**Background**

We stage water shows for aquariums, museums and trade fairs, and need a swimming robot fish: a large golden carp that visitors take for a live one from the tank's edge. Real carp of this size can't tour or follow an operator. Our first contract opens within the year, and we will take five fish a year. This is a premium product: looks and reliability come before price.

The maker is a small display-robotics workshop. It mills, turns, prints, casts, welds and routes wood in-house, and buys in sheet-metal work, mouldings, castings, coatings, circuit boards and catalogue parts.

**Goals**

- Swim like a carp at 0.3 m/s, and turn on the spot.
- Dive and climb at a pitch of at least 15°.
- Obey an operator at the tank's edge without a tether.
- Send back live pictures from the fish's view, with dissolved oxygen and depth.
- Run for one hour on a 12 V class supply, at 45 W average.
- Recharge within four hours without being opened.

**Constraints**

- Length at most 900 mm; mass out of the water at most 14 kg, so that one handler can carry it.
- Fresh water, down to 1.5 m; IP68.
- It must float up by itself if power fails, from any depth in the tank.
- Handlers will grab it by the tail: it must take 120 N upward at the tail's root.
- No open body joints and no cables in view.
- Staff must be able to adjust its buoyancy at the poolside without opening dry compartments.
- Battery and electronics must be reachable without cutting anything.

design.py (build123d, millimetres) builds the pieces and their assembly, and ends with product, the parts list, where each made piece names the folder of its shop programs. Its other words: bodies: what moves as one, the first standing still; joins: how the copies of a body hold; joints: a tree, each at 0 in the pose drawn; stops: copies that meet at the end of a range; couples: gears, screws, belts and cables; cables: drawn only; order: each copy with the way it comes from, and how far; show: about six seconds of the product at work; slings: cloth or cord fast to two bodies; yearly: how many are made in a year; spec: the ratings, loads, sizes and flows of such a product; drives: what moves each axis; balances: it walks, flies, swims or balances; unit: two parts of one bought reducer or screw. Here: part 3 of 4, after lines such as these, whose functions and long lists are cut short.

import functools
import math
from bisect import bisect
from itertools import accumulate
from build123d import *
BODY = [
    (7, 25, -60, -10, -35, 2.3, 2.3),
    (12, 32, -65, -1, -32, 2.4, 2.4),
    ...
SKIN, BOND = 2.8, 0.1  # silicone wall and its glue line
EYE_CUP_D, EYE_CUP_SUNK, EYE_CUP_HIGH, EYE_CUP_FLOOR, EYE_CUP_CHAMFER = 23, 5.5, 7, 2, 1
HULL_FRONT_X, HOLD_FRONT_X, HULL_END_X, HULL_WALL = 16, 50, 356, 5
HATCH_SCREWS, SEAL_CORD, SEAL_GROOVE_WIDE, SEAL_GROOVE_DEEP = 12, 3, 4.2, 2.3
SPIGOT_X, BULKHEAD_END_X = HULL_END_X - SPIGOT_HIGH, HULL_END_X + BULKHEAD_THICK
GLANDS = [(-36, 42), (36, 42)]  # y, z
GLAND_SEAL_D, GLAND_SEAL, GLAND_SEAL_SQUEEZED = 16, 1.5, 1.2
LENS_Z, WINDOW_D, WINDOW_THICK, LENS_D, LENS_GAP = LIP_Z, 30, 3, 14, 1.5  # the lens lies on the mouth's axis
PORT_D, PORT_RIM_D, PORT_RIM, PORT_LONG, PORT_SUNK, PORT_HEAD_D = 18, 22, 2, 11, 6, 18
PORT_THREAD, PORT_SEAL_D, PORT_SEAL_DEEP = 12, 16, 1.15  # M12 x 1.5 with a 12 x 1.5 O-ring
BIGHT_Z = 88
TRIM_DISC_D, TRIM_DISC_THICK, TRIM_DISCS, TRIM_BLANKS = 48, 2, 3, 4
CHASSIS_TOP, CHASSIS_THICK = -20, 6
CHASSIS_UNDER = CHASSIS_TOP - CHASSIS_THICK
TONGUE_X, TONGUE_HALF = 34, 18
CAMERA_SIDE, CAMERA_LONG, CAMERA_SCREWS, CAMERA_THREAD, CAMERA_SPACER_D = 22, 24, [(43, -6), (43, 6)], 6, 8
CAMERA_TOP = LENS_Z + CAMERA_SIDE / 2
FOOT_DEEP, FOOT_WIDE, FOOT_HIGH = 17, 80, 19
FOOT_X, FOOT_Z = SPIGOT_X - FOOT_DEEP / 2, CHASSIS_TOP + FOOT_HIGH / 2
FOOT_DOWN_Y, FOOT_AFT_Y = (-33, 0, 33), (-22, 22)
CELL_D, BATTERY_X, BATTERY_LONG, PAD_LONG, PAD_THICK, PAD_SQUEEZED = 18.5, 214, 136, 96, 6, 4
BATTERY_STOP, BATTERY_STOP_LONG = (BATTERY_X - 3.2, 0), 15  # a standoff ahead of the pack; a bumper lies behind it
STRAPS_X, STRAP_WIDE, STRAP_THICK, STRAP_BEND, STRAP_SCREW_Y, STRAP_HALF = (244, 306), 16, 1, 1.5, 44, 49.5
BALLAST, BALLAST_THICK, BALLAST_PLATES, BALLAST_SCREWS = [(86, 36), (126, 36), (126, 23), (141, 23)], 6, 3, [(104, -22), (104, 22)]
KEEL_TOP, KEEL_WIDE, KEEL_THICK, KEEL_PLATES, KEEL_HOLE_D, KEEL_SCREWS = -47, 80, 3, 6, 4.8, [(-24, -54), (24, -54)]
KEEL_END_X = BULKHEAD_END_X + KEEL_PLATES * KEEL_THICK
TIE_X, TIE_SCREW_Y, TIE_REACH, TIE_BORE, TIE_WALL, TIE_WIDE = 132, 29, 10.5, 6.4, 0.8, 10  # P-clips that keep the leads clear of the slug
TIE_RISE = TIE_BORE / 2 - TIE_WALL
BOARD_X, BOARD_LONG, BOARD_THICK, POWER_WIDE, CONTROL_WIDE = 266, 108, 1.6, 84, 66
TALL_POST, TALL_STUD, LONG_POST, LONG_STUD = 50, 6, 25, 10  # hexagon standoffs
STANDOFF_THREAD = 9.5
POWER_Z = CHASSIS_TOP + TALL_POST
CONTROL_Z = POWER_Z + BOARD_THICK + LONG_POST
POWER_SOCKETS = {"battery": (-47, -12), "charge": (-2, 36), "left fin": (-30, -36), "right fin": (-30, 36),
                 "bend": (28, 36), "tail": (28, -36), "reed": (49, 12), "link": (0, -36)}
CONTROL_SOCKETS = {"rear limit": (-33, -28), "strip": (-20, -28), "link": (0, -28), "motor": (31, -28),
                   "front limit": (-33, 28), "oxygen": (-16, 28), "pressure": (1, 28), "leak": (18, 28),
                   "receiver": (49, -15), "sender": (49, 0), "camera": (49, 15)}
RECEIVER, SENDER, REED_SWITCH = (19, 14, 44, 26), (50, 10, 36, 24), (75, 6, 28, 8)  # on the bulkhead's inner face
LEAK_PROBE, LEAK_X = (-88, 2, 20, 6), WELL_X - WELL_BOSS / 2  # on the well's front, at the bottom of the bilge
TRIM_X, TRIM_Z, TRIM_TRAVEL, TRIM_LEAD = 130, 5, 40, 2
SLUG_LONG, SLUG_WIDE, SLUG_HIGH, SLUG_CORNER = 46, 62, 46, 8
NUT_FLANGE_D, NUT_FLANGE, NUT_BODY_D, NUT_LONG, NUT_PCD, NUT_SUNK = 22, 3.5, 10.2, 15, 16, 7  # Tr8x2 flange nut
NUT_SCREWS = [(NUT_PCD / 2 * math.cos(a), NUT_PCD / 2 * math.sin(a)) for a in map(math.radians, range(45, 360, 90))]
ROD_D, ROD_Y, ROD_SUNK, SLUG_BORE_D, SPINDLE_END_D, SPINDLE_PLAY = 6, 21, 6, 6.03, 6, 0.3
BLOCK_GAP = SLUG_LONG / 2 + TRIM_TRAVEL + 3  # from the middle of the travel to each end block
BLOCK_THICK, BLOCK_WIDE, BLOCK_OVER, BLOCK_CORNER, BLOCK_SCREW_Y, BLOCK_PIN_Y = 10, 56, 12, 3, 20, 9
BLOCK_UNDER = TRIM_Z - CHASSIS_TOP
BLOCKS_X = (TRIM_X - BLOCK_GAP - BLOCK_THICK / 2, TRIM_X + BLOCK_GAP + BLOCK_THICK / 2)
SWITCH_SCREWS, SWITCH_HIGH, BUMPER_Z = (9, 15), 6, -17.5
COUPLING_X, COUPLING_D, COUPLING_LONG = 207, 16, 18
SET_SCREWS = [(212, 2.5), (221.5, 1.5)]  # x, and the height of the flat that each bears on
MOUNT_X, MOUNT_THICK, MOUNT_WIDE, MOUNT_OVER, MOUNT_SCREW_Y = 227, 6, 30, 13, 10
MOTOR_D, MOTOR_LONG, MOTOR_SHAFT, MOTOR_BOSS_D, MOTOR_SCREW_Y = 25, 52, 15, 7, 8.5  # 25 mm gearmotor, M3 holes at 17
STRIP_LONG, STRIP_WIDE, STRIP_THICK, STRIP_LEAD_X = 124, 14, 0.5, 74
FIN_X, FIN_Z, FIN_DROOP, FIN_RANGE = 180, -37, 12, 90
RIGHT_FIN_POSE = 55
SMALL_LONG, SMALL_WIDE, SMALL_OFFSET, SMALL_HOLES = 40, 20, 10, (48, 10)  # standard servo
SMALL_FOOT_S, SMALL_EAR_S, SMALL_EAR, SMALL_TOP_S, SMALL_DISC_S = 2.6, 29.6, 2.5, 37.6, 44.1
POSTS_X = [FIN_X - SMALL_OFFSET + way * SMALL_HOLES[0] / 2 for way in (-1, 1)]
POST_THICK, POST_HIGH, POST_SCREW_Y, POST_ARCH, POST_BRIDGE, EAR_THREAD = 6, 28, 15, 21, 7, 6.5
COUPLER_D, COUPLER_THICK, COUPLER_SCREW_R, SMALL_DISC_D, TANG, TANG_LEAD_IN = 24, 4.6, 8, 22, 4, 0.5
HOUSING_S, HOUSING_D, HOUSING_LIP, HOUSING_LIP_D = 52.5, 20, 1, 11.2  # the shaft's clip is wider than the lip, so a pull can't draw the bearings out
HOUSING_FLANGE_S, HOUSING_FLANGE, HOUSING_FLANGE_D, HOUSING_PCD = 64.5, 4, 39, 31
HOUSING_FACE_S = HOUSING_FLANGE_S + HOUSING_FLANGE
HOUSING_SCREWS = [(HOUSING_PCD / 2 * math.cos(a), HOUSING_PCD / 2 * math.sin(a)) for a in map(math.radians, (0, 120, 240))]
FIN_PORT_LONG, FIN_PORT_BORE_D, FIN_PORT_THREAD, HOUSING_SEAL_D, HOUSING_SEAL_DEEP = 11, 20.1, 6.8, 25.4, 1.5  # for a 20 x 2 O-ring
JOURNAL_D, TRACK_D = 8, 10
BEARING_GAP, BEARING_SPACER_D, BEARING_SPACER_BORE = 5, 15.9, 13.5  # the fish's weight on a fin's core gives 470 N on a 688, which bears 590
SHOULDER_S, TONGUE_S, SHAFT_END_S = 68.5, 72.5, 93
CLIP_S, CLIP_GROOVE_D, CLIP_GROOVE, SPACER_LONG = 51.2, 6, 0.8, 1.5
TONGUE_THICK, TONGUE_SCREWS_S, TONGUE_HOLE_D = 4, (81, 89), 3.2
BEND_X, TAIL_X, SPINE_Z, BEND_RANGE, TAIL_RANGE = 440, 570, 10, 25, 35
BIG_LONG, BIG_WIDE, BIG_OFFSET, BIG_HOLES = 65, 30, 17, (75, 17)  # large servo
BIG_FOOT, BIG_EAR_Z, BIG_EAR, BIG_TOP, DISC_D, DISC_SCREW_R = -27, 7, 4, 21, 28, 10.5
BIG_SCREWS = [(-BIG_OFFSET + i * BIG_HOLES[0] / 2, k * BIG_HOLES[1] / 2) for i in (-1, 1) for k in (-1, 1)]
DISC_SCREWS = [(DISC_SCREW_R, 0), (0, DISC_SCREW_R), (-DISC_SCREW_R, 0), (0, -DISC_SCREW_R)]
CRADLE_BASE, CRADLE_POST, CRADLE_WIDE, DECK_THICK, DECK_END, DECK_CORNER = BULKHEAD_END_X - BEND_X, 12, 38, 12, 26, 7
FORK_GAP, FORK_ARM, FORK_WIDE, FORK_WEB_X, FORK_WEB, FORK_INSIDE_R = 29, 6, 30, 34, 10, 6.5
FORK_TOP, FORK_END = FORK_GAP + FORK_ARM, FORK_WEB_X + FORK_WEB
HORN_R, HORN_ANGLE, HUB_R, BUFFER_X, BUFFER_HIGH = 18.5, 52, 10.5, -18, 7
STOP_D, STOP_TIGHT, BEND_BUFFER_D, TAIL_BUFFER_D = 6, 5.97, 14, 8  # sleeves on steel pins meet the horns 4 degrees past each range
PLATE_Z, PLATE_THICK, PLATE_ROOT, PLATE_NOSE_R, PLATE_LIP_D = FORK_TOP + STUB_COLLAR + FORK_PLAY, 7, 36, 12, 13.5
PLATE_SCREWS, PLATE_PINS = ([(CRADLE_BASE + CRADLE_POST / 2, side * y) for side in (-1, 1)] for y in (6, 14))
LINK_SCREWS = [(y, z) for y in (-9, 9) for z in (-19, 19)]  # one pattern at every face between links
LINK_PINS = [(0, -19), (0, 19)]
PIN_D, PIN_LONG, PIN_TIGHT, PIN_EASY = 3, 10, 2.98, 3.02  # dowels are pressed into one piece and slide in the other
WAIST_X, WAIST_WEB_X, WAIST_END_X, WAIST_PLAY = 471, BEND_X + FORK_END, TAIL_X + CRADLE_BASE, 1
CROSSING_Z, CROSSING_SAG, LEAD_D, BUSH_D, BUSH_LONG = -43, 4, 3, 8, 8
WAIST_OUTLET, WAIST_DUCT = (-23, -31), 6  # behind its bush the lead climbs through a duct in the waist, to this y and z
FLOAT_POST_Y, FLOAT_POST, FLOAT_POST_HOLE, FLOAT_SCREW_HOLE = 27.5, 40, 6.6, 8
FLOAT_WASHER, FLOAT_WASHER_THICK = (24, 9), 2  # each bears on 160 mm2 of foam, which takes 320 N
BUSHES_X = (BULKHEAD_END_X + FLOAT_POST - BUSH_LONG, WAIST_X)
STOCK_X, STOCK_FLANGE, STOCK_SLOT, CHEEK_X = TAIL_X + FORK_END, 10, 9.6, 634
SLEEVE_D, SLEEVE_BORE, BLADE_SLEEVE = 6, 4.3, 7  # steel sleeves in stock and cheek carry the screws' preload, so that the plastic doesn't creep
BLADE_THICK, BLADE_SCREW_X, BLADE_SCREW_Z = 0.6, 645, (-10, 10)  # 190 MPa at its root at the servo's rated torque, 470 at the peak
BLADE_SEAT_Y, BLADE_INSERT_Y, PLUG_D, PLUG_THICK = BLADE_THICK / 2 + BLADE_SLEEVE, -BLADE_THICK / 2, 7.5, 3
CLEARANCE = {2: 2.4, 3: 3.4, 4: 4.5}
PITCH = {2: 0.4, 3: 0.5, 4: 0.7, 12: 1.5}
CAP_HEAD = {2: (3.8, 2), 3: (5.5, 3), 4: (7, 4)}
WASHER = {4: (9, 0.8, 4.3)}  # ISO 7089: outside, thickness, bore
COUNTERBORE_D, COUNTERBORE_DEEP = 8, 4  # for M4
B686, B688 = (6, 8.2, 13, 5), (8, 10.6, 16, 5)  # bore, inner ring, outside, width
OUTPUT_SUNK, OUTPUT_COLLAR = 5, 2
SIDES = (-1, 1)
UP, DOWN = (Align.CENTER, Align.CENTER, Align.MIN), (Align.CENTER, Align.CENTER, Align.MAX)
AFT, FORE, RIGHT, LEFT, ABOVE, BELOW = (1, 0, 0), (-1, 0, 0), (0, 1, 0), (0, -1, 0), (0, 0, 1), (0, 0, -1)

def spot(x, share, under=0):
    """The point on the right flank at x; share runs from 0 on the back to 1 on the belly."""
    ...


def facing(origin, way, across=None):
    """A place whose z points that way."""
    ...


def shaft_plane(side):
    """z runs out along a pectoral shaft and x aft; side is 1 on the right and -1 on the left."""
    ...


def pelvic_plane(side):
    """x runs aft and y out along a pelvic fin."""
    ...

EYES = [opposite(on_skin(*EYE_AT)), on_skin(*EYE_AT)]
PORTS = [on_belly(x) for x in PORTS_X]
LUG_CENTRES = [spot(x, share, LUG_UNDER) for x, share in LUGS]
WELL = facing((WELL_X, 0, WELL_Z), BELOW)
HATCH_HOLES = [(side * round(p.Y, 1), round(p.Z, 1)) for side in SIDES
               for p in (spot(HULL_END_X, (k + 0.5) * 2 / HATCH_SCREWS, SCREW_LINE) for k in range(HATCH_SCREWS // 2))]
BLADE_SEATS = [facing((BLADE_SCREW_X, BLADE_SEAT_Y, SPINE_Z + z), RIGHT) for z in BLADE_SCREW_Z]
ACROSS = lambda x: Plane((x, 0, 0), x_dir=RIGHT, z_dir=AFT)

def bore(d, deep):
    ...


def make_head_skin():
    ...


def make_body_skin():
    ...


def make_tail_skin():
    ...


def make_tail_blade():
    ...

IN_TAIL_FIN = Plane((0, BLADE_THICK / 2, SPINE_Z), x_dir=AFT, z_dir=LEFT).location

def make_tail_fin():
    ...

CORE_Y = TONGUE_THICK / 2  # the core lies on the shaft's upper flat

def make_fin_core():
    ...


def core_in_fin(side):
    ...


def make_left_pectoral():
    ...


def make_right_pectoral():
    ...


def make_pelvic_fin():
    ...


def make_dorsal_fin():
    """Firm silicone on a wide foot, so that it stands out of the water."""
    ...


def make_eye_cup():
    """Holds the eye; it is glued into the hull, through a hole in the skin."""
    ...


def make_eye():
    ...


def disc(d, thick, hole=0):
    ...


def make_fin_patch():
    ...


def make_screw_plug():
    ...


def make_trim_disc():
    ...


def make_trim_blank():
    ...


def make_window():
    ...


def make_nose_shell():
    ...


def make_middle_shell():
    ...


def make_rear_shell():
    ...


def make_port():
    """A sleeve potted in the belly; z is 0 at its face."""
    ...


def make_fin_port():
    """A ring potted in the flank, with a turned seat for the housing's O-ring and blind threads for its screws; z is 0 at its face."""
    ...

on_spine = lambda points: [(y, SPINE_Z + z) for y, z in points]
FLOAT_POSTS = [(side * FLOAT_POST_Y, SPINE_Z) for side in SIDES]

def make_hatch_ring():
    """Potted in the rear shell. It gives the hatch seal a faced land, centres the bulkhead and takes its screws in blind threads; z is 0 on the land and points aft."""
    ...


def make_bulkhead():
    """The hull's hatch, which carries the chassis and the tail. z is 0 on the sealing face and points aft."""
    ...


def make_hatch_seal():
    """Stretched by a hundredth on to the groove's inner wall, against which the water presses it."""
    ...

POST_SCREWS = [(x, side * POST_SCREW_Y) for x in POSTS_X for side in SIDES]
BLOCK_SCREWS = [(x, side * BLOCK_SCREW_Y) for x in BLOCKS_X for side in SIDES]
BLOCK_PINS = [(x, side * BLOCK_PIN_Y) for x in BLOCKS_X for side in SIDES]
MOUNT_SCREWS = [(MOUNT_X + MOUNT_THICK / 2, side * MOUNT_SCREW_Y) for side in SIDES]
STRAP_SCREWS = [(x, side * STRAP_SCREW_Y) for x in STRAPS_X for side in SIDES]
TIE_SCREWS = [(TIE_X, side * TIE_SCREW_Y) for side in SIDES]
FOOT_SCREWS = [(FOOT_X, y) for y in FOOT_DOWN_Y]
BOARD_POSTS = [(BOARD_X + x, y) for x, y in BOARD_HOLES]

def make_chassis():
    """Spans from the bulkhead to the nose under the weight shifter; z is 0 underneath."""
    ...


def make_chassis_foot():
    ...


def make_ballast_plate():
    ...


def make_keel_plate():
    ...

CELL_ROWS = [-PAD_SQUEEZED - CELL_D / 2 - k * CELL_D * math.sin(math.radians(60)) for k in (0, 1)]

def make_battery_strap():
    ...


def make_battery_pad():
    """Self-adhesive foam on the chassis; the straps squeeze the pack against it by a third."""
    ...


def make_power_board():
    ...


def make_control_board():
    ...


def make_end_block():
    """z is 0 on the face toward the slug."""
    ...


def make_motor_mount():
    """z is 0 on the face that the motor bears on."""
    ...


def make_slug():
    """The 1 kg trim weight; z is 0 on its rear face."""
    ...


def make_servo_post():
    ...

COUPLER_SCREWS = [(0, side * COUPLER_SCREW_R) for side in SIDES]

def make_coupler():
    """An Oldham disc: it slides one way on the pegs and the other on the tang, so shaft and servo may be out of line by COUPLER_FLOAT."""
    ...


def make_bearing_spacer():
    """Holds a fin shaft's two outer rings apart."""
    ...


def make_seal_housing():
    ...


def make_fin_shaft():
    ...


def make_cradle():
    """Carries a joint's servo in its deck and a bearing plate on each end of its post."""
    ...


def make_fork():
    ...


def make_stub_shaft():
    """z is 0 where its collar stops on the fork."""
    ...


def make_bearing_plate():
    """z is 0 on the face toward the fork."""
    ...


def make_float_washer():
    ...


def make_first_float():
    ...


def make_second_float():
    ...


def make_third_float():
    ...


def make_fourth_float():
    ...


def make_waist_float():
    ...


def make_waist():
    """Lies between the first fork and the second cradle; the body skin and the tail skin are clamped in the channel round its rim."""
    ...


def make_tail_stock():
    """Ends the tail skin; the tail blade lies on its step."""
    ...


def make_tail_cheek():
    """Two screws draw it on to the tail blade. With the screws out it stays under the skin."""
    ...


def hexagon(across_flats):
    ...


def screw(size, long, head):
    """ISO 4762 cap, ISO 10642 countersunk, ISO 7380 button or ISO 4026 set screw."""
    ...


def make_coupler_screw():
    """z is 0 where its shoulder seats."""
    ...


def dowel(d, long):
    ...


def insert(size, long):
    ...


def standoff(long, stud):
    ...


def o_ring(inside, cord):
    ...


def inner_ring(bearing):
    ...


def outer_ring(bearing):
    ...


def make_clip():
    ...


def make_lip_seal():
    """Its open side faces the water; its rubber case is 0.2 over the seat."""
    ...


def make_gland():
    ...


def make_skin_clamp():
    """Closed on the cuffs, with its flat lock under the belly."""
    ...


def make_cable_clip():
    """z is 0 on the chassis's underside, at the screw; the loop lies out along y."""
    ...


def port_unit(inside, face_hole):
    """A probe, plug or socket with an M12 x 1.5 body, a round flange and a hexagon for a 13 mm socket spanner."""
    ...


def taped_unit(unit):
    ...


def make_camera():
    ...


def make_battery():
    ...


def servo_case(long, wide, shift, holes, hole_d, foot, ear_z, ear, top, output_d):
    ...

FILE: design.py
def servo_output(top, face, d, disc_d, holes):
    with BuildPart() as output:
        with Locations((0, 0, top - OUTPUT_SUNK)):
            Cylinder(d / 2 + OUTPUT_COLLAR, OUTPUT_COLLAR)
        with Locations((0, 0, face)):
            Cylinder(d / 2, face - top + OUTPUT_SUNK, align=DOWN)
            Cylinder(disc_d / 2, 4, align=DOWN)
            with Locations(*holes):
                bore(3, 4)
    return output.part


# The shifter's turning parts are drawn along z, which is the fish's x; their y is up.
def make_gearmotor():
    face = MOUNT_X + MOUNT_THICK
    with BuildPart() as motor:
        with Locations((0, 0, face)):
            Cylinder(MOTOR_D / 2, MOTOR_LONG, align=UP)
            Cylinder(MOTOR_BOSS_D / 2, 2.5, align=DOWN)
        with Locations(facing((0, 0, face - 2.5), BELOW)):
            bore(4.1, 10.5)
        with Locations(*(facing((side * MOTOR_SCREW_Y, 0, face), BELOW) for side in SIDES)):
            bore(3, 5)
    return motor.part


def make_gearmotor_shaft():
    tip = MOUNT_X + MOUNT_THICK - MOTOR_SHAFT
    with BuildPart() as shaft:
        with Locations((0, 0, tip)):
            Cylinder(2, MOTOR_SHAFT + 7.9, align=UP)
            with Locations((0, 2.5)):
                Box(4, 2, 8, align=UP, mode=Mode.SUBTRACT)
    return shaft.part


def make_coupling():
    with BuildPart() as coupling:
        with Locations((0, 0, COUPLING_X + COUPLING_LONG)):
            Cylinder(COUPLING_D / 2, COUPLING_LONG, align=DOWN)
            bore(4, COUPLING_LONG)
        with Locations(facing((0, 0, COUPLING_X), BELOW)):
            bore(SPINDLE_END_D, COUPLING_LONG / 2)
        with Locations(*(facing((0, COUPLING_D / 2, x), RIGHT) for x, _ in SET_SCREWS)):
            bore(3, COUPLING_D / 2)
    return coupling.part


def make_lead_screw():
    front, end = TRIM_X - BLOCK_GAP, COUPLING_X + COUPLING_LONG / 2
    with BuildPart() as spindle:
        with Locations((0, 0, front)):
            Cylinder(4, 2 * BLOCK_GAP - SPINDLE_PLAY, align=UP)
        with Locations((0, 0, end)):
            Cylinder(SPINDLE_END_D / 2, end - front + B686[3] + 1, align=DOWN)
            with Locations((0, SPINDLE_END_D / 2 + 0.5)):
                Box(SPINDLE_END_D, 2, 8, align=DOWN, mode=Mode.SUBTRACT)
    return spindle.part


def make_lead_nut():
    with BuildPart() as nut:
        Cylinder(NUT_FLANGE_D / 2, NUT_FLANGE, align=UP)
        with Locations((0, 0, NUT_FLANGE)):
            Cylinder(NUT_BODY_D / 2, NUT_LONG, align=DOWN)
            bore(8.1, NUT_LONG)
            with Locations(*NUT_SCREWS):
                bore(CLEARANCE[3], NUT_FLANGE)
    return nut.part


def make_guide_rod():
    with BuildPart() as rod:
        Cylinder(ROD_D / 2 - 0.01, 2 * (BLOCK_GAP + ROD_SUNK))
        chamfer(rod.edges().filter_by(GeomType.CIRCLE), 0.5)
    return rod.part


def make_limit_switch():
    """Drawn on its end block. It sees the slug 1.5 before the slug meets the bumper, and is never touched."""
    with BuildPart() as switch:
        with Locations((sum(SWITCH_SCREWS) / 2, BLOCK_OVER, 1.5)):
            Box(14, SWITCH_HIGH, 10, align=(Align.CENTER, Align.MIN, Align.MAX))
        with Locations(*(facing((x, BLOCK_OVER + SWITCH_HIGH, -BLOCK_THICK / 2), RIGHT) for x in SWITCH_SCREWS)):
            bore(2.2, SWITCH_HIGH)
    return switch.part


def make_position_strip():
    with BuildPart() as strip:
        Box(STRIP_LONG, STRIP_WIDE, STRIP_THICK, align=UP)
    return strip.part


def make_wiper():
    """z is 0 at the slug's underside; the tip is drawn pushed in by half of its 1.5 stroke."""
    reach = BLOCK_UNDER - SLUG_HIGH / 2 - STRIP_THICK
    with BuildPart() as wiper:
        Cylinder(2, 8.5, align=UP)
        Cone(0.6, 1.4, reach, align=DOWN)
        with BuildSketch():
            hexagon(6)
        extrude(amount=-0.8)
    return wiper.part


def make_bumper():
    with BuildPart() as bumper:
        Cylinder(4, 3, align=DOWN)
    return bumper.part


# ================================================================ where every copy sits
AFLOAT = Pos(0, 0, -min(r[2] for r in BODY)) * Rot(0, 0, 90)
PLACES = {}  # piece: [(body, place), ...]


def lay(piece, places, body="hull"):
    PLACES.setdefault(piece, []).extend((body, p.location if isinstance(p, Plane) else p) for p in places)


def downward(points, z):
    return [Pos(x, y, z) for x, y in points]


def upward(points, z):
    return [facing((x, y, z), BELOW) for x, y in points]


FLIP = Rot(180, 0, 0)
for piece in ("Nose shell", "Middle shell", "Rear shell", "Head skin", "Body skin", "Dorsal fin", "Camera"):
    lay(piece, [Location()])
lay("Window", [facing((HULL_FRONT_X, 0, LENS_Z), AFT)])
lay("Eye cup", [eye.offset(-EYE_CUP_SUNK) for eye in EYES])
lay("Eye", [eye.offset(EYE_CUP_FLOOR - EYE_CUP_SUNK) for eye in EYES])
lay("Pelvic fin", [pelvic_plane(side) for side in SIDES])
lay("Port", [port.offset(-PORT_SUNK) for port in PORTS])
lay("Port seal", [port.offset(-PORT_SUNK - PORT_SEAL_DEEP / 2) for port in PORTS])
PORT_UNITS = {"Leak-test plug": (PORT_LONG, 0), "Oxygen probe": (22, 8), "Pressure sensor": (18, 3), "Charging socket": (18, 0)}  # length inside, hole in its face
for piece, port in zip(PORT_UNITS, PORTS):
    lay(piece, [port.offset(-PORT_SUNK)])
lay("Bulkhead", [ACROSS(HULL_END_X)])
lay("Hatch seal", [ACROSS(HULL_END_X + SEAL_GROOVE_DEEP - SEAL_CORD / 2)])
lay("Hatch ring", [ACROSS(HULL_END_X)])
lay("Hatch screw", [facing((BULKHEAD_END_X - COUNTERBORE_DEEP, y, z), AFT) for y, z in HATCH_HOLES])
lay("Gland seal", [facing((SPIGOT_X, y, z), FORE) for y, z in GLANDS])
lay("Gland", [facing((SPIGOT_X - GLAND_SEAL_SQUEEZED, y, z), FORE, ABOVE) for y, z in GLANDS])
for piece, unit in (("Receiver", RECEIVER), ("Video sender", SENDER), ("Reed switch", REED_SWITCH)):
    lay(piece, [Pos(SPIGOT_X, 0, unit[0])])
lay("Leak probe", [Pos(LEAK_X - BOND, 0, LEAK_PROBE[0])])
lay("Well insert", [WELL])
WELL_STACK = [WELL * Pos(0, 0, k * TRIM_DISC_THICK) for k in range(TRIM_DISCS + TRIM_BLANKS + 1)]
lay("Trim disc", WELL_STACK[:TRIM_DISCS])
lay("Trim blank", WELL_STACK[TRIM_DISCS:-1])
lay("Well screw", WELL_STACK[-1:])

lay("Chassis", [Pos(0, 0, CHASSIS_UNDER)])
lay("Chassis foot", [Pos(FOOT_X, 0, CHASSIS_TOP)])
lay("Foot screw", downward(FOOT_SCREWS, CHASSIS_TOP + FOOT_HIGH) + [facing((SPIGOT_X - FOOT_DEEP, y, FOOT_Z), FORE) for y in FOOT_AFT_Y])
lay("Camera spacer", downward(CAMERA_SCREWS, CAMERA_TOP))
lay("Camera screw", downward(CAMERA_SCREWS, CHASSIS_TOP))
lay("Servo post", [Pos(0, 0, CHASSIS_UNDER) * ACROSS(x - POST_THICK / 2).location for x in POSTS_X])
lay("Post screw", downward(POST_SCREWS, CHASSIS_TOP))
lay("Battery pad", [Pos(BATTERY_X + BATTERY_LONG / 2, 0, CHASSIS_UNDER - PAD_THICK)])
lay("Battery", [Pos(BATTERY_X, 0, CHASSIS_UNDER)])
lay("Battery stop", upward([BATTERY_STOP], CHASSIS_UNDER))
lay("Battery bumper", [facing((SPIGOT_X, 0, CHASSIS_UNDER + CELL_ROWS[0]), AFT)])
lay("Battery strap", [Pos(x, 0, CHASSIS_UNDER) for x in STRAPS_X])
lay("Strap screw", upward(STRAP_SCREWS, CHASSIS_UNDER - STRAP_THICK))
lay("Cable clip", [Pos(x, y, CHASSIS_UNDER) * Rot(0, 0, 180 * (y < 0)) for x, y in TIE_SCREWS])
lay("Clip screw", upward(TIE_SCREWS, CHASSIS_UNDER - 2 * TIE_WALL))
lay("Ballast plate", [Pos(0, 0, CHASSIS_UNDER - (k + 1) * BALLAST_THICK) for k in range(BALLAST_PLATES)])
lay("Ballast screw", upward(BALLAST_SCREWS, CHASSIS_UNDER - BALLAST_PLATES * BALLAST_THICK))
lay("Keel plate", [ACROSS(BULKHEAD_END_X + k * KEEL_THICK) for k in range(KEEL_PLATES)])
lay("Keel screw", [facing((KEEL_END_X, y, z), AFT) for y, z in KEEL_SCREWS])
lay("Tall standoff", downward(BOARD_POSTS, CHASSIS_TOP))
lay("Power board", [Pos(BOARD_X, 0, POWER_Z)])
lay("Long standoff", downward(BOARD_POSTS, POWER_Z + BOARD_THICK))
lay("Control board", [Pos(BOARD_X, 0, CONTROL_Z)])
lay("Board screw", downward(BOARD_POSTS, CONTROL_Z + BOARD_THICK))

SPINDLE = Pos(0, 0, TRIM_Z) * ACROSS(0).location
BLOCKS = [facing((TRIM_X - BLOCK_GAP, 0, TRIM_Z), AFT, RIGHT), facing((TRIM_X + BLOCK_GAP, 0, TRIM_Z), FORE, LEFT)]
SLUG = SPINDLE * Pos(0, 0, TRIM_X + SLUG_LONG / 2)
MOUNT = facing((MOUNT_X + MOUNT_THICK, 0, TRIM_Z), FORE, LEFT)
lay("End block", BLOCKS)
lay("Block screw", upward(BLOCK_SCREWS, CHASSIS_UNDER))
lay("Dowel", downward(BLOCK_PINS, CHASSIS_TOP - PIN_LONG / 2))
lay("Small bearing outer", [block * Pos(0, 0, -B686[3]) for block in BLOCKS])
lay("Small bearing inner", [block * Pos(0, 0, -B686[3]) for block in BLOCKS], "spindle")
lay("Bumper", [block * Pos(0, BUMPER_Z) * FLIP for block in BLOCKS])
lay("Limit switch", BLOCKS)
lay("Switch screw", [block * facing((x, BLOCK_OVER + SWITCH_HIGH, -BLOCK_THICK / 2), RIGHT) for block in BLOCKS for x in SWITCH_SCREWS])
lay("Guide rod", [SPINDLE * Pos(side * ROD_Y, 0, TRIM_X) for side in SIDES])
lay("Position strip", [Pos(TRIM_X, 0, CHASSIS_TOP)])
lay("Motor mount", [MOUNT])
lay("Mount screw", upward(MOUNT_SCREWS, CHASSIS_UNDER))
lay("Gearmotor", [SPINDLE])
lay("Motor screw", [MOUNT * Pos(side * MOTOR_SCREW_Y, 0, MOUNT_THICK) for side in SIDES])
for piece in ("Gearmotor shaft", "Coupling", "Lead screw"):
    lay(piece, [SPINDLE], "spindle")
lay("Set screw", [Pos(x, 0, TRIM_Z + flat + 5) for x, flat in SET_SCREWS], "spindle")
lay("Slug", [SLUG], "slug")
lay("Lead nut", [SLUG * Pos(0, 0, -NUT_SUNK)], "slug")
lay("Nut screw", [SLUG * Pos(x, y, NUT_FLANGE - NUT_SUNK) for x, y in NUT_SCREWS], "slug")
lay("Wiper", [Pos(TRIM_X, 0, TRIM_Z - SLUG_HIGH / 2)], "slug")

FINS = {-1: "left fin", 1: "right fin"}
FIN_POSES = {-1: 0, 1: -RIGHT_FIN_POSE}
BEARINGS_S = [HOUSING_S + HOUSING_LIP + k * (B688[3] + BEARING_GAP) for k in (0, 1)]

for side, body in FINS.items():
    fixed = shaft_plane(side).location
    turning = fixed * Rot(0, 0, FIN_POSES[side])
    lay("Fin servo", [fixed])
    lay("Fin servo screw", [fixed * Pos(x - FIN_X, k * SMALL_HOLES[1] / 2, SMALL_EAR_S + SMALL_EAR) for x in POSTS_X for k in SIDES])
    lay("Seal housing", [fixed])
    lay("Housing seal", [fixed * Pos(0, 0, HOUSING_FLANGE_S - HOUSING_SEAL_DEEP / 2)])
    lay("Fin port", [fixed * Pos(0, 0, HOUSING_FLANGE_S)])
    lay("Housing screw", [fixed * Pos(x, y, HOUSING_FACE_S) for x, y in HOUSING_SCREWS])
    lay("Fin bearing outer", [fixed * Pos(0, 0, s) for s in BEARINGS_S])
    lay("Bearing spacer", [fixed * Pos(0, 0, BEARINGS_S[1] - BEARING_GAP)])
    lay("Lip seal", [fixed * Pos(0, 0, SHOULDER_S)])
    lay("Fin patch", [fixed * Pos(0, 0, HOUSING_FACE_S)])
    lay("Fin servo output", [turning], body)
    lay("Coupler", [turning * Pos(0, 0, SMALL_DISC_S)], body)
    lay("Coupler screw", [turning * Pos(x, y, SMALL_DISC_S) for x, y in COUPLER_SCREWS], body)
    lay("Fin shaft", [turning], body)
    lay("Fin bearing inner", [turning * Pos(0, 0, s) for s in BEARINGS_S], body)
    lay("Shaft sleeve", [turning * Pos(0, 0, BEARINGS_S[1] - BEARING_GAP)], body)
    lay("Spacer", [turning * Pos(0, 0, BEARINGS_S[0] - SPACER_LONG)], body)
    lay("Clip", [turning * Pos(0, 0, CLIP_S + CLIP_GROOVE - 0.7)], body)
    lay("Fin core", [turning * core_in_fin(side)], body)
    lay("Left pectoral" if side < 0 else "Right pectoral", [turning], body)
    lay("Fin screw", [turning * facing((0, side * CORE_Y, s), (0, side, 0)) for s in TONGUE_SCREWS_S], body)

FLOAT_PAIRS = [("First float", "Second float"), ("Third float", "Fourth float")]
for k, (x, carrier, link) in enumerate(((BEND_X, "hull", "middle"), (TAIL_X, "middle", "tail"))):
    joint = Pos(x, 0, SPINE_Z)
    ends = [joint, joint * FLIP]
    lay("Cradle", [joint], carrier)
    lay(("Cradle screw", "Link screw")[k], [joint * facing((CRADLE_BASE + CRADLE_POST, y, z), AFT) for y, z in LINK_SCREWS], carrier)
    lay("Dowel", [joint * facing((CRADLE_BASE - PIN_LONG / 2, y, z), AFT) for y, z in LINK_PINS], carrier)
    lay("Dowel", [end * Pos(*p, PLATE_Z - PIN_LONG / 2) for end in ends for p in PLATE_PINS], carrier)
    lay("Joint servo", [joint], carrier)
    lay("Joint servo screw", [joint * Pos(*p, BIG_EAR_Z + BIG_EAR) for p in BIG_SCREWS], carrier)
    lay("Bearing plate", [end * Pos(0, 0, PLATE_Z) for end in ends], carrier)
    lay("Plate screw", [end * Pos(*p, PLATE_Z + PLATE_THICK) for end in ends for p in PLATE_SCREWS], carrier)
    lay("Joint bearing outer", [end * Pos(0, 0, PLATE_Z) for end in ends], carrier)
    lay("Stop pin", [joint * Pos(BUFFER_X, 0, -PLATE_Z - PLATE_THICK)], carrier)
    lay(("Bend buffer", "Tail buffer")[k], [joint * Pos(BUFFER_X, 0, -PLATE_Z)], carrier)
    for piece in FLOAT_PAIRS[k]:
        lay(piece, [Location()], carrier)
    for piece, aft in (("Float post", 0), ("Float washer", FLOAT_POST), ("Float screw", FLOAT_POST + FLOAT_WASHER_THICK)):
        lay(piece, [facing((x + CRADLE_BASE + aft, y, z), AFT) for y, z in FLOAT_POSTS], carrier)
    lay("Lead bush", [facing((BUSHES_X[k], 0, CROSSING_Z), AFT)], carrier)
    lay("Joint servo output", [joint], link)
    lay("Fork", [joint], link)
    lay("Disc screw", [joint * Pos(*p, FORK_TOP) for p in DISC_SCREWS], link)
    lay("Stub shaft", [end * Pos(0, 0, FORK_TOP) for end in ends], link)
    lay("Joint bearing inner", [end * Pos(0, 0, PLATE_Z) for end in ends], link)
    lay("Dowel", [joint * facing((FORK_END - PIN_LONG / 2, y, z), AFT) for y, z in LINK_PINS], link)
lay("Waist", [Location()], "middle")
lay("Waist insert", [facing((WAIST_END_X, y, z), AFT) for y, z in FLOAT_POSTS], "middle")
lay("Waist float", [Location()], "middle")
lay("Tail skin", [Location()], "middle")
lay("Skin clamp", [Location()], "middle")
lay("Tail stock", [Location()], "tail")
for piece, aft in (("Stock sleeve", 0), ("Stock washer", STOCK_FLANGE), ("Stock screw", STOCK_FLANGE + WASHER[4][1])):
    lay(piece, [facing((STOCK_X + aft, y, z), AFT) for y, z in on_spine(LINK_SCREWS)], "tail")
lay("Blade sleeve", [place * Pos(0, 0, -BLADE_SLEEVE) for place in BLADE_SEATS], "tail")
lay("Blade insert", [facing((BLADE_SCREW_X, BLADE_INSERT_Y, SPINE_Z + z), RIGHT) for z in BLADE_SCREW_Z], "tail")
lay("Tail cheek", [Location()], "tail")
lay("Blade screw", BLADE_SEATS, "tail")
lay("Screw plug", [place * Pos(0, 0, CAP_HEAD[4][1]) for place in BLADE_SEATS], "tail")
lay("Tail blade", [IN_TAIL_FIN], "tail")
lay("Tail fin", [Location()], "tail")


def copies(name, piece):
    return [AFLOAT * place * piece for _, place in PLACES[name]]


def every(*pieces):
    return [f"{piece}-{k + 1}" for piece in pieces for k in range(len(PLACES[piece]))]


def some(piece, first, count=1):
    return [f"{piece}-{first + k}" for k in range(count)]


def point(p):
    return [round(v, 3) for v in (AFLOAT * Pos(Vector(p))).position]


def heading(way):
    return [round(v, 5) for v in Vector(way).normalized().rotate(Axis.Z, AFLOAT.orientation.Z)]


# ================================================================ order of assembly
def put(names, way, travel):
    return {"put": names, "from": heading(way), "travel": travel}


def group(name, first, *steps):
    return {"group": name, "steps": [{"put": first}, *steps]}


def bearing(kind, number):
    return [f"{kind} bearing outer-{number}", f"{kind} bearing inner-{number}"]


def fin_steps(k, side):
    """Steps for the hull, for the chassis, and from outside."""
    out, n = shaft_plane(side).z_dir, k + 1
    turning = Plane(shaft_plane(side).location * Rot(0, 0, FIN_POSES[side]))
    fin = ("Left pectoral-1", "Right pectoral-1")[k]
    return [put([f"Fin port-{n}"], out, 30)], [
        group(f"fin servo {n}", [f"Fin servo-{n}", f"Fin servo output-{n}"], put([f"Coupler-{n}"], out, 10), put(some("Coupler screw", 2 * k + 1, 2), out, 12)),
        put([f"@fin servo {n}"], out, 45), put(some("Fin servo screw", 4 * k + 1, 4), out, 25)], [
        group(f"cartridge {n}", [f"Seal housing-{n}"], put(bearing("Fin", 2 * k + 1), out, 25), put([f"Bearing spacer-{n}", f"Shaft sleeve-{n}"], out, 20),
              put(bearing("Fin", 2 * k + 2), out, 15), put([f"Lip seal-{n}"], out, 10), put([f"Fin shaft-{n}"], out, 30), put([f"Spacer-{n}"], -out, 12),
              put([f"Clip-{n}"], -turning.x_dir, 20), put([f"Housing seal-{n}"], -out, 25)),
        put([f"@cartridge {n}"], out, 45), put(some("Housing screw", 3 * k + 1, 3), out, 35), put([f"Fin patch-{n}"], out, 30),
        group(f"pectoral {n}", [f"Fin core-{n}"], {"put": [fin], "in_place": "poured"}),  # pressed round its core in a mould
        put([f"@pectoral {n}"], out, 30), put(some("Fin screw", 2 * k + 1, 2), turning.y_dir * side, 10)]


def joint_steps(k):
    n, pin = k + 1, 8 * k + 5
    steps = [group(f"cradle {n}", [f"Cradle-{n}"], put(some("Dowel", pin, 2), FORE, 12), put(some("Dowel", pin + 2, 2), ABOVE, 12), put(some("Dowel", pin + 4, 2), BELOW, 12)),
             put([f"@cradle {n}"], AFT, 30), put(every(("Cradle screw", "Link screw")[k]), AFT, 40),
             put([f"Joint servo-{n}", f"Joint servo output-{n}"], ABOVE, 70),
             group(f"fork {n}", [f"Fork-{n}"], put(some("Stub shaft", 2 * k + 1), ABOVE, 10), put(some("Stub shaft", 2 * k + 2), BELOW, 10),
                   put(some("Dowel", pin + 6, 2), AFT, 12)),
             put([f"@fork {n}"], AFT, 50), put(some("Disc screw", 4 * k + 1, 4), ABOVE, 20)]
    stop = [put([f"Stop pin-{n}"], ABOVE, 10), put(every(("Bend buffer", "Tail buffer")[k]), ABOVE, 10)]
    for end, way in enumerate((ABOVE, BELOW)):
        m, inward = 2 * k + end + 1, -Vector(way)
        steps += [group(f"plate {m}", [f"Bearing plate-{m}"], put(bearing("Joint", m), inward, 8), *stop * end),
                  put([f"@plate {m}"], way, 15), put(some("Plate screw", 2 * m - 1, 2), way, 20)]
    return [*steps, put(some("Joint servo screw", 4 * k + 1, 4), ABOVE, 50), put(some("Float post", 2 * k + 1, 2), AFT, 15),
            *(put(every(piece), AFT, 125) for piece in FLOAT_PAIRS[k]), *(put(some(piece, 2 * k + 1, 2), AFT, 50) for piece in ("Float washer", "Float screw"))]


def block_steps(n, inward):
    return group(f"block {n}", [f"End block-{n}"], put(bearing("Small", n), inward, 8), put([f"Bumper-{n}"], inward, 5), put(some("Dowel", 2 * n - 1, 2), BELOW, 8),
                 put([f"Limit switch-{n}"], ABOVE, 8), put(some("Switch screw", 2 * n - 1, 2), ABOVE, 12))


def order():
    left, right = fin_steps(0, -1), fin_steps(1, 1)
    shifter = group(
        "shifter", ["Slug-1"], put(["Lead nut-1", "Lead screw-1"], AFT, 100), put(every("Nut screw"), AFT, 15), put(["Wiper-1"], BELOW, 12),
        put(every("Guide rod"), AFT, 100), block_steps(1, AFT), put(["@block 1"], FORE, 15), block_steps(2, FORE), put(["@block 2"], AFT, 30),
        put(["Coupling-1"], AFT, 15), put(["Set screw-1"], ABOVE, 10),
        group("trim motor", ["Gearmotor-1", "Gearmotor shaft-1"], put(["Motor mount-1"], FORE, 20), put(every("Motor screw"), FORE, 15)),
        put(["@trim motor"], AFT, 15), put(["Set screw-2"], ABOVE, 10))
    tail = [
        *joint_steps(0), put(["Lead bush-1"], AFT, 50), *(put([plate], BELOW, 50) for plate in every("Keel plate")), put(every("Keel screw"), AFT, 75),
        group("waist", ["Waist-1"], put(every("Waist insert"), AFT, 10), put(["Lead bush-2"], FORE, 10), put(["Waist float-1"], FORE, 20)), put(["@waist"], AFT, 50),
        *joint_steps(1), group("stock", ["Tail stock-1"], put(every("Blade insert"), RIGHT, 15), put(every("Stock sleeve"), FORE, 15)),
        put(["@stock"], AFT, 15), put(every("Stock washer"), AFT, 45), put(every("Stock screw"), AFT, 55)]
    works = group(
        "works", ["Chassis-1"], put(["Chassis foot-1"], ABOVE, 10), put(some("Foot screw", 1, 3), ABOVE, 30), put(["Bulkhead-1"], AFT, 10),
        put(some("Foot screw", 4, 2), FORE, 30), put(["Hatch seal-1"], FORE, 330),
        put(every("Receiver", "Video sender", "Reed switch"), FORE, 10),
        put(every("Servo post", "Camera spacer"), BELOW, 10), put(["Camera-1"], BELOW, 10), put(every("Post screw", "Camera screw"), ABOVE, 20),
        put(["Position strip-1"], ABOVE, 5), shifter, put(["@shifter"], ABOVE, 20), put(every("Block screw", "Mount screw"), BELOW, 15), *left[1], *right[1],
        put(every("Cable clip"), BELOW, 10), put(every("Clip screw"), BELOW, 10),
        *(put([plate], BELOW, 10) for plate in every("Ballast plate")), put(every("Ballast screw"), BELOW, 30),
        put(every("Battery pad", "Battery stop"), BELOW, 10), put(["Battery bumper-1"], FORE, 5), put(["Battery-1"], BELOW, 50),
        put(every("Battery strap"), BELOW, 45), put(every("Strap screw"), BELOW, 10), put(every("Gland seal"), FORE, 12), put(every("Gland"), FORE, 12),
        put(every("Tall standoff"), ABOVE, 10), put(["Power board-1"], ABOVE, 60), put(some("Long standoff", 1, 4), ABOVE, 15),
        put(["Control board-1"], ABOVE, 30), put(every("Board screw"), ABOVE, 10), *tail)
    return [
        {"put": ["Rear shell-1"]}, put(["Leak probe-1"], FORE, 20), put(["Middle shell-1"], FORE, 15), put(["Nose shell-1"], FORE, 15),
        put(["Hatch ring-1"], AFT, 15), put(["Well insert-1"], BELOW, 25), *left[0], *right[0], put(["Window-1"], FORE, 8),
        *(put([f"Port-{k + 1}"], port.z_dir, 20) for k, port in enumerate(PORTS)), put(["Head skin-1"], FORE, 150),
        # The belly's units are screwed into the empty hull with their leads free; the leads are then threaded through the lugs and hang out of the hatch.
        *(step for k, (unit, port) in enumerate(zip(PORT_UNITS, PORTS)) for step in (put([f"Port seal-{k + 1}"], port.z_dir, 10), put(every(unit), port.z_dir, 30))),
        # Works and tail go in and come out as one. They are lifted while the pectoral drives pass the hull's flange.
        # 146 short of home both boards still stand outside the hatch, and there the belly's four leads are plugged in.
        works, {"put": ["@works"], "path": [[0, 146, 0], [0, 0, 18], [0, 200, 0]]}, put(every("Hatch screw"), AFT, 90),
        *(put([copy], BELOW, 25) for copy in every("Trim disc", "Trim blank", "Well screw")),
        group("cheek", ["Tail cheek-1"], put(every("Blade sleeve"), LEFT, 10)), put(["@cheek"], RIGHT, 20),
        {"put": ["Body skin-1"], "in_place": "opened"},  # stretched open and rolled over hull and floats
        {"put": ["Tail skin-1"], "in_place": "opened"},  # its cuff is stretched over the waist's rim
        {"put": ["Skin clamp-1"], "in_place": "wound"},  # the open band is laid round both cuffs and hooked shut while the body skin's lip is folded forward
        put(["Dorsal fin-1"], ABOVE, 20), *left[2], *right[2],
        *(put([f"{piece}-{k + 1}"], eye.z_dir, 12) for k, eye in enumerate(EYES) for piece in ("Eye cup", "Eye")),
        *(put([f"Pelvic fin-{k + 1}"], pelvic_plane(side).y_dir, 15) for k, side in enumerate(SIDES)),
        group("tail fin", ["Tail blade-1"], {"put": ["Tail fin-1"], "in_place": "poured"}),  # pressed round its blade in a mould
        put(["@tail fin"], AFT, 30), put(every("Blade screw"), RIGHT, 25), put(every("Screw plug"), RIGHT, 8)]


# ================================================================ cables
def cable(d, *corners, finish="black rubber", aft_of=None, widest=5):
    """Straight runs between corners, joined by bends of up to widest diameters. Behind aft_of it rides on the middle link."""
    corners = [Vector(c) for c in corners]
    legs = [b - a for a, b in zip(corners, corners[1:])]
    room = [leg.length / (1 if k in (0, len(legs) - 1) else 2) for k, leg in enumerate(legs)]
    marks = [(corners[0], legs[0])]
    for k, corner in enumerate(corners[1:-1]):
        back = min(room[k], room[k + 1], widest * d)
        marks += [(corner - legs[k].normalized() * back, legs[k]), (corner + legs[k + 1].normalized() * back, legs[k + 1])]
    marks.append((corners[-1], legs[-1]))
    marks = [m for m, after in zip(marks, marks[1:]) if (after[0] - m[0]).length > 0.5] + marks[-1:]
    return {"d": d, "finish": finish, "through": [["middle" if aft_of and p.X > aft_of else "hull", point(p), heading(way)] for p, way in marks]}


def power_plug(name, high=18):
    """The last two corners of a lead that comes down into a socket."""
    x, y = POWER_SOCKETS[name]
    return [(BOARD_X + x, y, POWER_Z + BOARD_THICK + z) for z in (high, 0)]


def control_plug(name, high=14):
    x, y = CONTROL_SOCKETS[name]
    return [(BOARD_X + x, y, CONTROL_Z + BOARD_THICK + z) for z in (high, 0)]


def side_run(name, start_x, lane_y, lane_z):
    """Aft along the hull's side, up beside the boards and over into a socket of the control board."""
    over, down = control_plug(name)
    return [(start_x, lane_y, lane_z), (over[0], lane_y, lane_z), (over[0], math.copysign(45, lane_y), over[2]), over, down]


def clipped(start_x, side, out, up):
    """Along the chassis's edge and through its cable clip, so far out and up from the clip's middle."""
    return [(x, side * (TIE_SCREW_Y + TIE_REACH + out), CHASSIS_UNDER + TIE_RISE + up) for x in (start_x, TIE_X + 18)]


def port_lead(k, piece, rise):
    start = PORTS[k].offset(-PORT_SUNK - PORT_UNITS[piece][0])
    return [start.origin, start.offset(-rise).origin]


def loom(out, up, plug):
    """Through the hull's lugs, so far out and up from their middles, then in a free bight under the back and down into a socket.

    The bight lets the works come out until the socket is clear of the hatch.
    """
    shift, socket = Vector(0, out, up), Vector(plug[-1])
    through = [centre + shift + Vector(way * 11, 0, 0) for centre in LUG_CENTRES for way in SIDES]
    return [*through, (through[-1].X, out, BIGHT_Z + up), (socket.X, socket.Y, BIGHT_Z + up - 4), socket]


def cables():
    fin_leads = [shaft_plane(side).from_local_coords((SMALL_LONG / 2 - SMALL_OFFSET, 0, 8)) for side in SIDES]
    outlet_x, turn_x, outlet_z = 0.5 - BIG_OFFSET - BIG_LONG / 2, CRADLE_BASE + CRADLE_POST + 1.7, SPINE_Z - 20
    beside = CRADLE_WIDE / 2 + 3.3
    crossing = [(BEND_X - 21, 0, CROSSING_Z), (BEND_X, 0, CROSSING_Z - CROSSING_SAG), *((x, 0, CROSSING_Z) for x in (BEND_X + 21, WAIST_X, WAIST_X + 2 * BUSH_LONG))]
    switch_y, switch_z = sum(SWITCH_SCREWS) / 2 + 7, TRIM_Z + BLOCK_OVER + SWITCH_HIGH / 2
    face = lambda unit, y=0: (SPIGOT_X - unit[1], y, unit[0])
    to_gland = lambda name, y, z: [*reversed(power_plug(name, 14)), (312, y, POWER_Z + BOARD_THICK + 14), (324, y, z), (BEND_X + turn_x, y, z)]
    return [
        *(cable(3, (BATTERY_X, y, z), (202, y, z), (202, lane, z), (202, lane, 49), *((px, py + pin, pz) for px, py, pz in power_plug("battery")), finish=finish)
          for y, z, lane, pin, finish in ((-12, -45, -43, 2.5, "red rubber"), (-8, -51, -47, -2.5, "black rubber"))),
        cable(2.5, *port_lead(3, "Charging socket", 12), (200, 30, -66), *loom(-1.3, -1.3, power_plug("charge")), finish="red rubber"),
        *(cable(2.2, p, (208, p.Y, p.Z), (208, side * 40, p.Z), (208, side * 40, 48), *power_plug(FINS[side], 14)) for side, p in zip(SIDES, fin_leads)),
        cable(LEAD_D, *to_gland("bend", *GLANDS[1]), (BEND_X + turn_x, beside, 22), (BEND_X + turn_x, beside, outlet_z), (BEND_X + turn_x, 0, outlet_z), (BEND_X + outlet_x, 0, outlet_z)),
        cable(LEAD_D, *to_gland("tail", *GLANDS[0]), (BEND_X + turn_x, -beside, 22), (BEND_X + turn_x, -beside, CROSSING_Z), (BEND_X + turn_x, 0, CROSSING_Z), *crossing,
              (WAIST_END_X - 5, *WAIST_OUTLET), (TAIL_X + turn_x, *WAIST_OUTLET), (TAIL_X + turn_x, WAIST_OUTLET[0], outlet_z), (TAIL_X + turn_x, 0, outlet_z),
              (TAIL_X + outlet_x, 0, outlet_z), aft_of=BEND_X, widest=3.4),
        cable(1.6, face(REED_SWITCH, 8), (333, 8, REED_SWITCH[0]), (333, 12, 48), *power_plug("reed", 14)),
        cable(2.5, *reversed(power_plug("link", 12)), (BOARD_X, -54, 46), (BOARD_X, -46, 74), *control_plug("link")),
        cable(2, (MOUNT_X + MOUNT_THICK + MOTOR_LONG, 0, TRIM_Z), (294, 0, TRIM_Z), (294, 0, 25), (297, -50, 25), (297, -45, 74), *control_plug("motor")),
        cable(1.6, (BLOCKS_X[0], switch_y, switch_z), (BLOCKS_X[0], 34, switch_z), *clipped(72, 1, -1.2, 1.2), *side_run("front limit", 190, 52, 34)),
        cable(1.6, (BLOCKS_X[1], -switch_y, switch_z), (BLOCKS_X[1] - 3, -53, switch_z), *side_run("rear limit", 216, -53, 34)),
        cable(0.4, (STRIP_LEAD_X, -STRIP_WIDE / 2, CHASSIS_TOP + 0.3), (STRIP_LEAD_X, -39, CHASSIS_TOP + 0.3), *clipped(100, -1, 0, 0), *side_run("strip", 190, -54, 26)),
        cable(2, *port_lead(1, "Oxygen probe", 8), (133, 28, -59), (160, 35, -70), *loom(1.3, 1.3, control_plug("oxygen"))),
        cable(2, *port_lead(2, "Pressure sensor", 9), (180, 26, -69), *loom(-1.3, 1.3, control_plug("pressure"))),
        cable(2, (TONGUE_X + CAMERA_LONG, 4, LENS_Z), (68, 4, LENS_Z), (70, 38, -30), *clipped(88, 1, -1.2, -1.2), *side_run("camera", 190, 52, 10)),
        *(cable(1.2, face(RECEIVER, pin - 15), (333.5, pin - 15, RECEIVER[0] + 8), (330, pin - 15, 72),
                *((px, py + pin, pz) for px, py, pz in control_plug("receiver")), finish=finish)
          for pin, finish in ((-2.5, "red rubber"), (0, "yellow rubber"), (2.5, "black rubber"))),
        cable(1.6, face(SENDER), (329, 0, SENDER[0]), (329, 0, 74), *control_plug("sender")),
        cable(1.2, (LEAK_X - LEAK_PROBE[1], 6, LEAK_PROBE[0]), (226, 14, -86), (208, 22, -83), *loom(1.3, -1.3, control_plug("leak"))),
        cable(1.2, face(RECEIVER, 20), (334, 20, RECEIVER[0] + 8), (326, 20, 84), (300, 0, 94), (215, 0, 88), (150, 0, 73),
              spot(130, 0, SKIN + HULL_WALL + 0.4), finish="white plastic"),
    ]


if __name__ == "__main__":
    assembly = Compound(children=[
        *copies("Head skin", make_head_skin()),  # Head skin
        *copies("Body skin", make_body_skin()),  # Body skin
        *copies("Tail skin", make_tail_skin()),  # Tail skin
        *copies("Dorsal fin", make_dorsal_fin()),  # Dorsal fin
        *copies("Tail fin", make_tail_fin()),  # Tail fin
        *copies("Tail blade", make_tail_blade()),  # Tail blade
        *copies("Left pectoral", make_left_pectoral()),  # Left pectoral
        *copies("Right pectoral", make_right_pectoral()),  # Right pectoral
        *copies("Fin core", make_fin_core()),  # Fin core
        *copies("Pelvic fin", make_pelvic_fin()),  # Pelvic fin
        *copies("Fin patch", make_fin_patch()),  # Fin patch
        *copies("Screw plug", make_screw_plug()),  # Screw plug
        *copies("Eye", make_eye()),  # Eye
        *copies("Eye cup", make_eye_cup()),  # Eye cup
        *copies("Window", make_window()),  # Window
        *copies("Nose shell", make_nose_shell()),  # Nose shell
        *copies("Middle shell", make_middle_shell()),  # Middle shell
        *copies("Rear shell", make_rear_shell()),  # Rear shell
        *copies("Port", make_port()),  # Port
        *copies("Fin port", make_fin_port()),  # Fin port
        *copies("Hatch ring", make_hatch_ring()),  # Hatch ring
        *copies("Bulkhead", make_bulkhead()),  # Bulkhead
        *copies("Chassis", make_chassis()),  # Chassis
        *copies("Chassis foot", make_chassis_foot()),  # Chassis foot
        *copies("Keel plate", make_keel_plate()),  # Keel plate
        *copies("Ballast plate", make_ballast_plate()),  # Ballast plate
        *copies("Trim disc", make_trim_disc()),  # Trim disc
        *copies("Trim blank", make_trim_blank()),  # Trim blank
        *copies("Battery strap", make_battery_strap()),  # Battery strap
        *copies("Battery pad", make_battery_pad()),  # Battery pad
        *copies("Power board", make_power_board()),  # Power board
        *copies("Control board", make_control_board()),  # Control board
        *copies("End block", make_end_block()),  # End block
        *copies("Motor mount", make_motor_mount()),  # Motor mount
        *copies("Slug", make_slug()),  # Slug
        *copies("Servo post", make_servo_post()),  # Servo post
        *copies("Coupler", make_coupler()),  # Coupler
        *copies("Seal housing", make_seal_housing()),  # Seal housing
        *copies("Bearing spacer", make_bearing_spacer()),  # Bearing spacer
        *copies("Fin shaft", make_fin_shaft()),  # Fin shaft
        *copies("Cradle", make_cradle()),  # Cradle
        *copies("Fork", make_fork()),  # Fork
        *copies("Stub shaft", make_stub_shaft()),  # Stub shaft
        *copies("Bearing plate", make_bearing_plate()),  # Bearing plate
        *copies("Waist", make_waist()),  # Waist
        *copies("Tail stock", make_tail_stock()),  # Tail stock
        *copies("Tail cheek", make_tail_cheek()),  # Tail cheek
        *copies("First float", make_first_float()),  # First float
        *copies("Second float", make_second_float()),  # Second float
        *copies("Third float", make_third_float()),  # Third float
        *copies("Fourth float", make_fourth_float()),  # Fourth float
        *copies("Waist float", make_waist_float()),  # Waist float
        *copies("Float washer", make_float_washer()),  # Float washer
        *copies("Hatch seal", make_hatch_seal()),  # Hatch seal
        *copies("Skin clamp", make_skin_clamp()),  # Skin clamp
        *copies("Gland", make_gland()),  # Gland
        *copies("Cable clip", make_cable_clip()),  # Cable clip
        *copies("Camera", make_camera()),  # Camera
        *copies("Battery", make_battery()),  # Battery
        *copies("Gearmotor", make_gearmotor()),  # Gearmotor
        *copies("Gearmotor shaft", make_gearmotor_shaft()),  # Gearmotor shaft
        *copies("Coupling", make_coupling()),  # Coupling
        *copies("Lead screw", make_lead_screw()),  # Lead screw
        *copies("Lead nut", make_lead_nut()),  # Lead nut
        *copies("Guide rod", make_guide_rod()),  # Guide rod
        *copies("Limit switch", make_limit_switch()),  # Limit switch
        *copies("Position strip", make_position_strip()),  # Position strip
        *copies("Wiper", make_wiper()),  # Wiper
        *copies("Bumper", make_bumper()),  # Bumper
        *copies("Battery bumper", make_bumper()),  # Battery bumper
        *copies("Lip seal", make_lip_seal()),  # Lip seal
        *copies("Clip", make_clip()),  # Clip
        *copies("Coupler screw", make_coupler_screw()),  # Coupler screw
        *copies("Dowel", dowel(PIN_D, PIN_LONG)),  # Dowel
        *copies("Stop pin", dowel(STOP_D, PLATE_THICK + BUFFER_HIGH)),  # Stop pin
        *copies("Fin servo", servo_case(SMALL_LONG, SMALL_WIDE, SMALL_OFFSET, SMALL_HOLES, CLEARANCE[3], SMALL_FOOT_S, SMALL_EAR_S, SMALL_EAR, SMALL_TOP_S, 6)),  # Fin servo
        *copies("Fin servo output", servo_output(SMALL_TOP_S, SMALL_DISC_S, 6, SMALL_DISC_D, COUPLER_SCREWS)),  # Fin servo output
        *copies("Joint servo", servo_case(BIG_LONG, BIG_WIDE, BIG_OFFSET, BIG_HOLES, CLEARANCE[4], BIG_FOOT, BIG_EAR_Z, BIG_EAR, BIG_TOP, 8)),  # Joint servo
        *copies("Joint servo output", servo_output(BIG_TOP, FORK_GAP, 8, DISC_D, DISC_SCREWS)),  # Joint servo output
        *copies("Small bearing outer", outer_ring(B686)),  # Small bearing outer
        *copies("Small bearing inner", inner_ring(B686)),  # Small bearing inner
        *copies("Fin bearing outer", outer_ring(B688)),  # Fin bearing outer
        *copies("Fin bearing inner", inner_ring(B688)),  # Fin bearing inner
        *copies("Joint bearing outer", outer_ring(B688)),  # Joint bearing outer
        *copies("Joint bearing inner", inner_ring(B688)),  # Joint bearing inner
        *copies("Bend buffer", disc(BEND_BUFFER_D, BUFFER_HIGH, STOP_D - 0.2)),  # Bend buffer
        *copies("Tail buffer", disc(TAIL_BUFFER_D, BUFFER_HIGH, STOP_D - 0.2)),  # Tail buffer
        *copies("Receiver", taped_unit(RECEIVER)),  # Receiver
        *copies("Video sender", taped_unit(SENDER)),  # Video sender

        *copies("Reed switch", taped_unit(REED_SWITCH)),  # Reed switch
        *copies("Leak probe", taped_unit(LEAK_PROBE)),  # Leak probe
        *copies("Oxygen probe", port_unit(*PORT_UNITS["Oxygen probe"])),  # Oxygen probe
        *copies("Pressure sensor", port_unit(*PORT_UNITS["Pressure sensor"])),  # Pressure sensor
        *copies("Leak-test plug", port_unit(*PORT_UNITS["Leak-test plug"])),  # Leak-test plug
        *copies("Charging socket", port_unit(*PORT_UNITS["Charging socket"])),  # Charging socket
        *copies("Housing seal", o_ring(HOUSING_D, 2)),  # Housing seal
        *copies("Port seal", o_ring(PORT_THREAD, 1.5)),  # Port seal
        *copies("Gland seal", disc(GLAND_SEAL_D, GLAND_SEAL, 12)),  # Gland seal
        *copies("Stock sleeve", disc(SLEEVE_D, STOCK_FLANGE, SLEEVE_BORE)),  # Stock sleeve
        *copies("Blade sleeve", disc(SLEEVE_D, BLADE_SLEEVE, SLEEVE_BORE)),  # Blade sleeve
        *copies("Stock washer", disc(*WASHER[4])),  # Stock washer
        *copies("Lead bush", disc(BUSH_D, BUSH_LONG, LEAD_D)),  # Lead bush
        *copies("Camera spacer", disc(CAMERA_SPACER_D, CHASSIS_UNDER - CAMERA_TOP, CLEARANCE[3])),  # Camera spacer
        *copies("Spacer", disc(TRACK_D, SPACER_LONG, JOURNAL_D + 0.1)),  # Spacer
        *copies("Shaft sleeve", disc(TRACK_D, BEARING_GAP, JOURNAL_D + 0.1)),  # Shaft sleeve
        *copies("Blade insert", insert(4, 8)),  # Blade insert
        *copies("Well insert", insert(4, 6)),  # Well insert
        *copies("Waist insert", insert(3, 6)),  # Waist insert
        *copies("Tall standoff", standoff(TALL_POST, TALL_STUD)),  # Tall standoff
        *copies("Long standoff", standoff(LONG_POST, LONG_STUD)),  # Long standoff
        *copies("Float post", standoff(FLOAT_POST, LONG_STUD)),  # Float post
        *copies("Battery stop", standoff(BATTERY_STOP_LONG, TALL_STUD)),  # Battery stop
        *copies("Hatch screw", screw(4, 16, "cap")),  # Hatch screw
        *copies("Stock screw", screw(4, 20, "button")),  # Stock screw
        *copies("Blade screw", screw(4, 16, "cap")),  # Blade screw
        *copies("Foot screw", screw(4, 25, "cap")),  # Foot screw
        *copies("Block screw", screw(4, 12, "cap")),  # Block screw
        *copies("Joint servo screw", screw(4, 12, "cap")),  # Joint servo screw
        *copies("Keel screw", screw(4, 25, "cap")),  # Keel screw
        *copies("Ballast screw", screw(4, 25, "cap")),  # Ballast screw
        *copies("Well screw", screw(4, 20, "button")),  # Well screw
        *copies("Nut screw", screw(3, 10, "cap")),  # Nut screw
        *copies("Float screw", screw(3, 8, "cap")),  # Float screw
        *copies("Fin servo screw", screw(3, 8, "cap")),  # Fin servo screw
        *copies("Strap screw", screw(3, 6, "cap")),  # Strap screw
        *copies("Clip screw", screw(3, 6, "cap")),  # Clip screw
        *copies("Board screw", screw(3, 6, "cap")),  # Board screw
        *copies("Switch screw", screw(2, 10, "cap")),  # Switch screw
        *copies("Post screw", screw(3, 12, "sunk")),  # Post screw
        *copies("Mount screw", screw(3, 12, "sunk")),  # Mount screw
        *copies("Camera screw", screw(3, 16, "sunk")),  # Camera screw
        *copies("Motor screw", screw(3, 10, "sunk")),  # Motor screw
        *copies("Housing screw", screw(3, 10, "sunk")),  # Housing screw
        *copies("Disc screw", screw(3, 10, "sunk")),  # Disc screw
        *copies("Plate screw", screw(4, 16, "sunk")),  # Plate screw
        *copies("Cradle screw", screw(4, 20, "sunk")),  # Cradle screw
        *copies("Link screw", screw(4, 35, "sunk")),  # Link screw
        *copies("Fin screw", screw(3, 8, "button")),  # Fin screw
        *copies("Set screw", screw(3, 5, "set")),  # Set screw
    ])

GOLD = "#dcb92e"  # pigment mixed into the silicone


def made(names, material, finish, **more):
    return {name: {"folder": name.lower().replace(" ", "_"), "material": material, "finish": finish, **more} for name in names.split(", ")}


def bought(names, what, finish="stainless steel", **more):
    return {name: {"bought": what, "finish": finish, **more} for name in names.split(", ")}


def thread(size, start, end, male=False):
    return {"male": male, "d": size, "pitch": PITCH[size], "from": list(start), "to": list(end)}


def holes(size, points, top, deep):
    return [thread(size, (x, y, top), (x, y, top - deep)) for x, y in points]


def port_thread():
    return [thread(PORT_THREAD, (0, 0, 0), (0, 0, -PORT_LONG), True)]


def bought_standoff(name, long, stud, grams, finish="brass"):
    return bought(name, f"hexagon standoff M3 x {long}, male and female", finish, grams=grams,
                  threads=[thread(3, (0, 0, 0), (0, 0, -stud), True), *holes(3, [(0, 0)], long, STANDOFF_THREAD)])


def pairs(first, second, how):
    first, second = (every(n) if isinstance(n, str) else n for n in (first, second))
    return [[a, second[k * len(second) // len(first)], how] for k, a in enumerate(first)]


FIN_SERVO = "standard servo 40 x 20, 180 degrees, 7.4 V, 2 A, 1.5 N m, 250:1 steel gears, potentiometer, with disc"
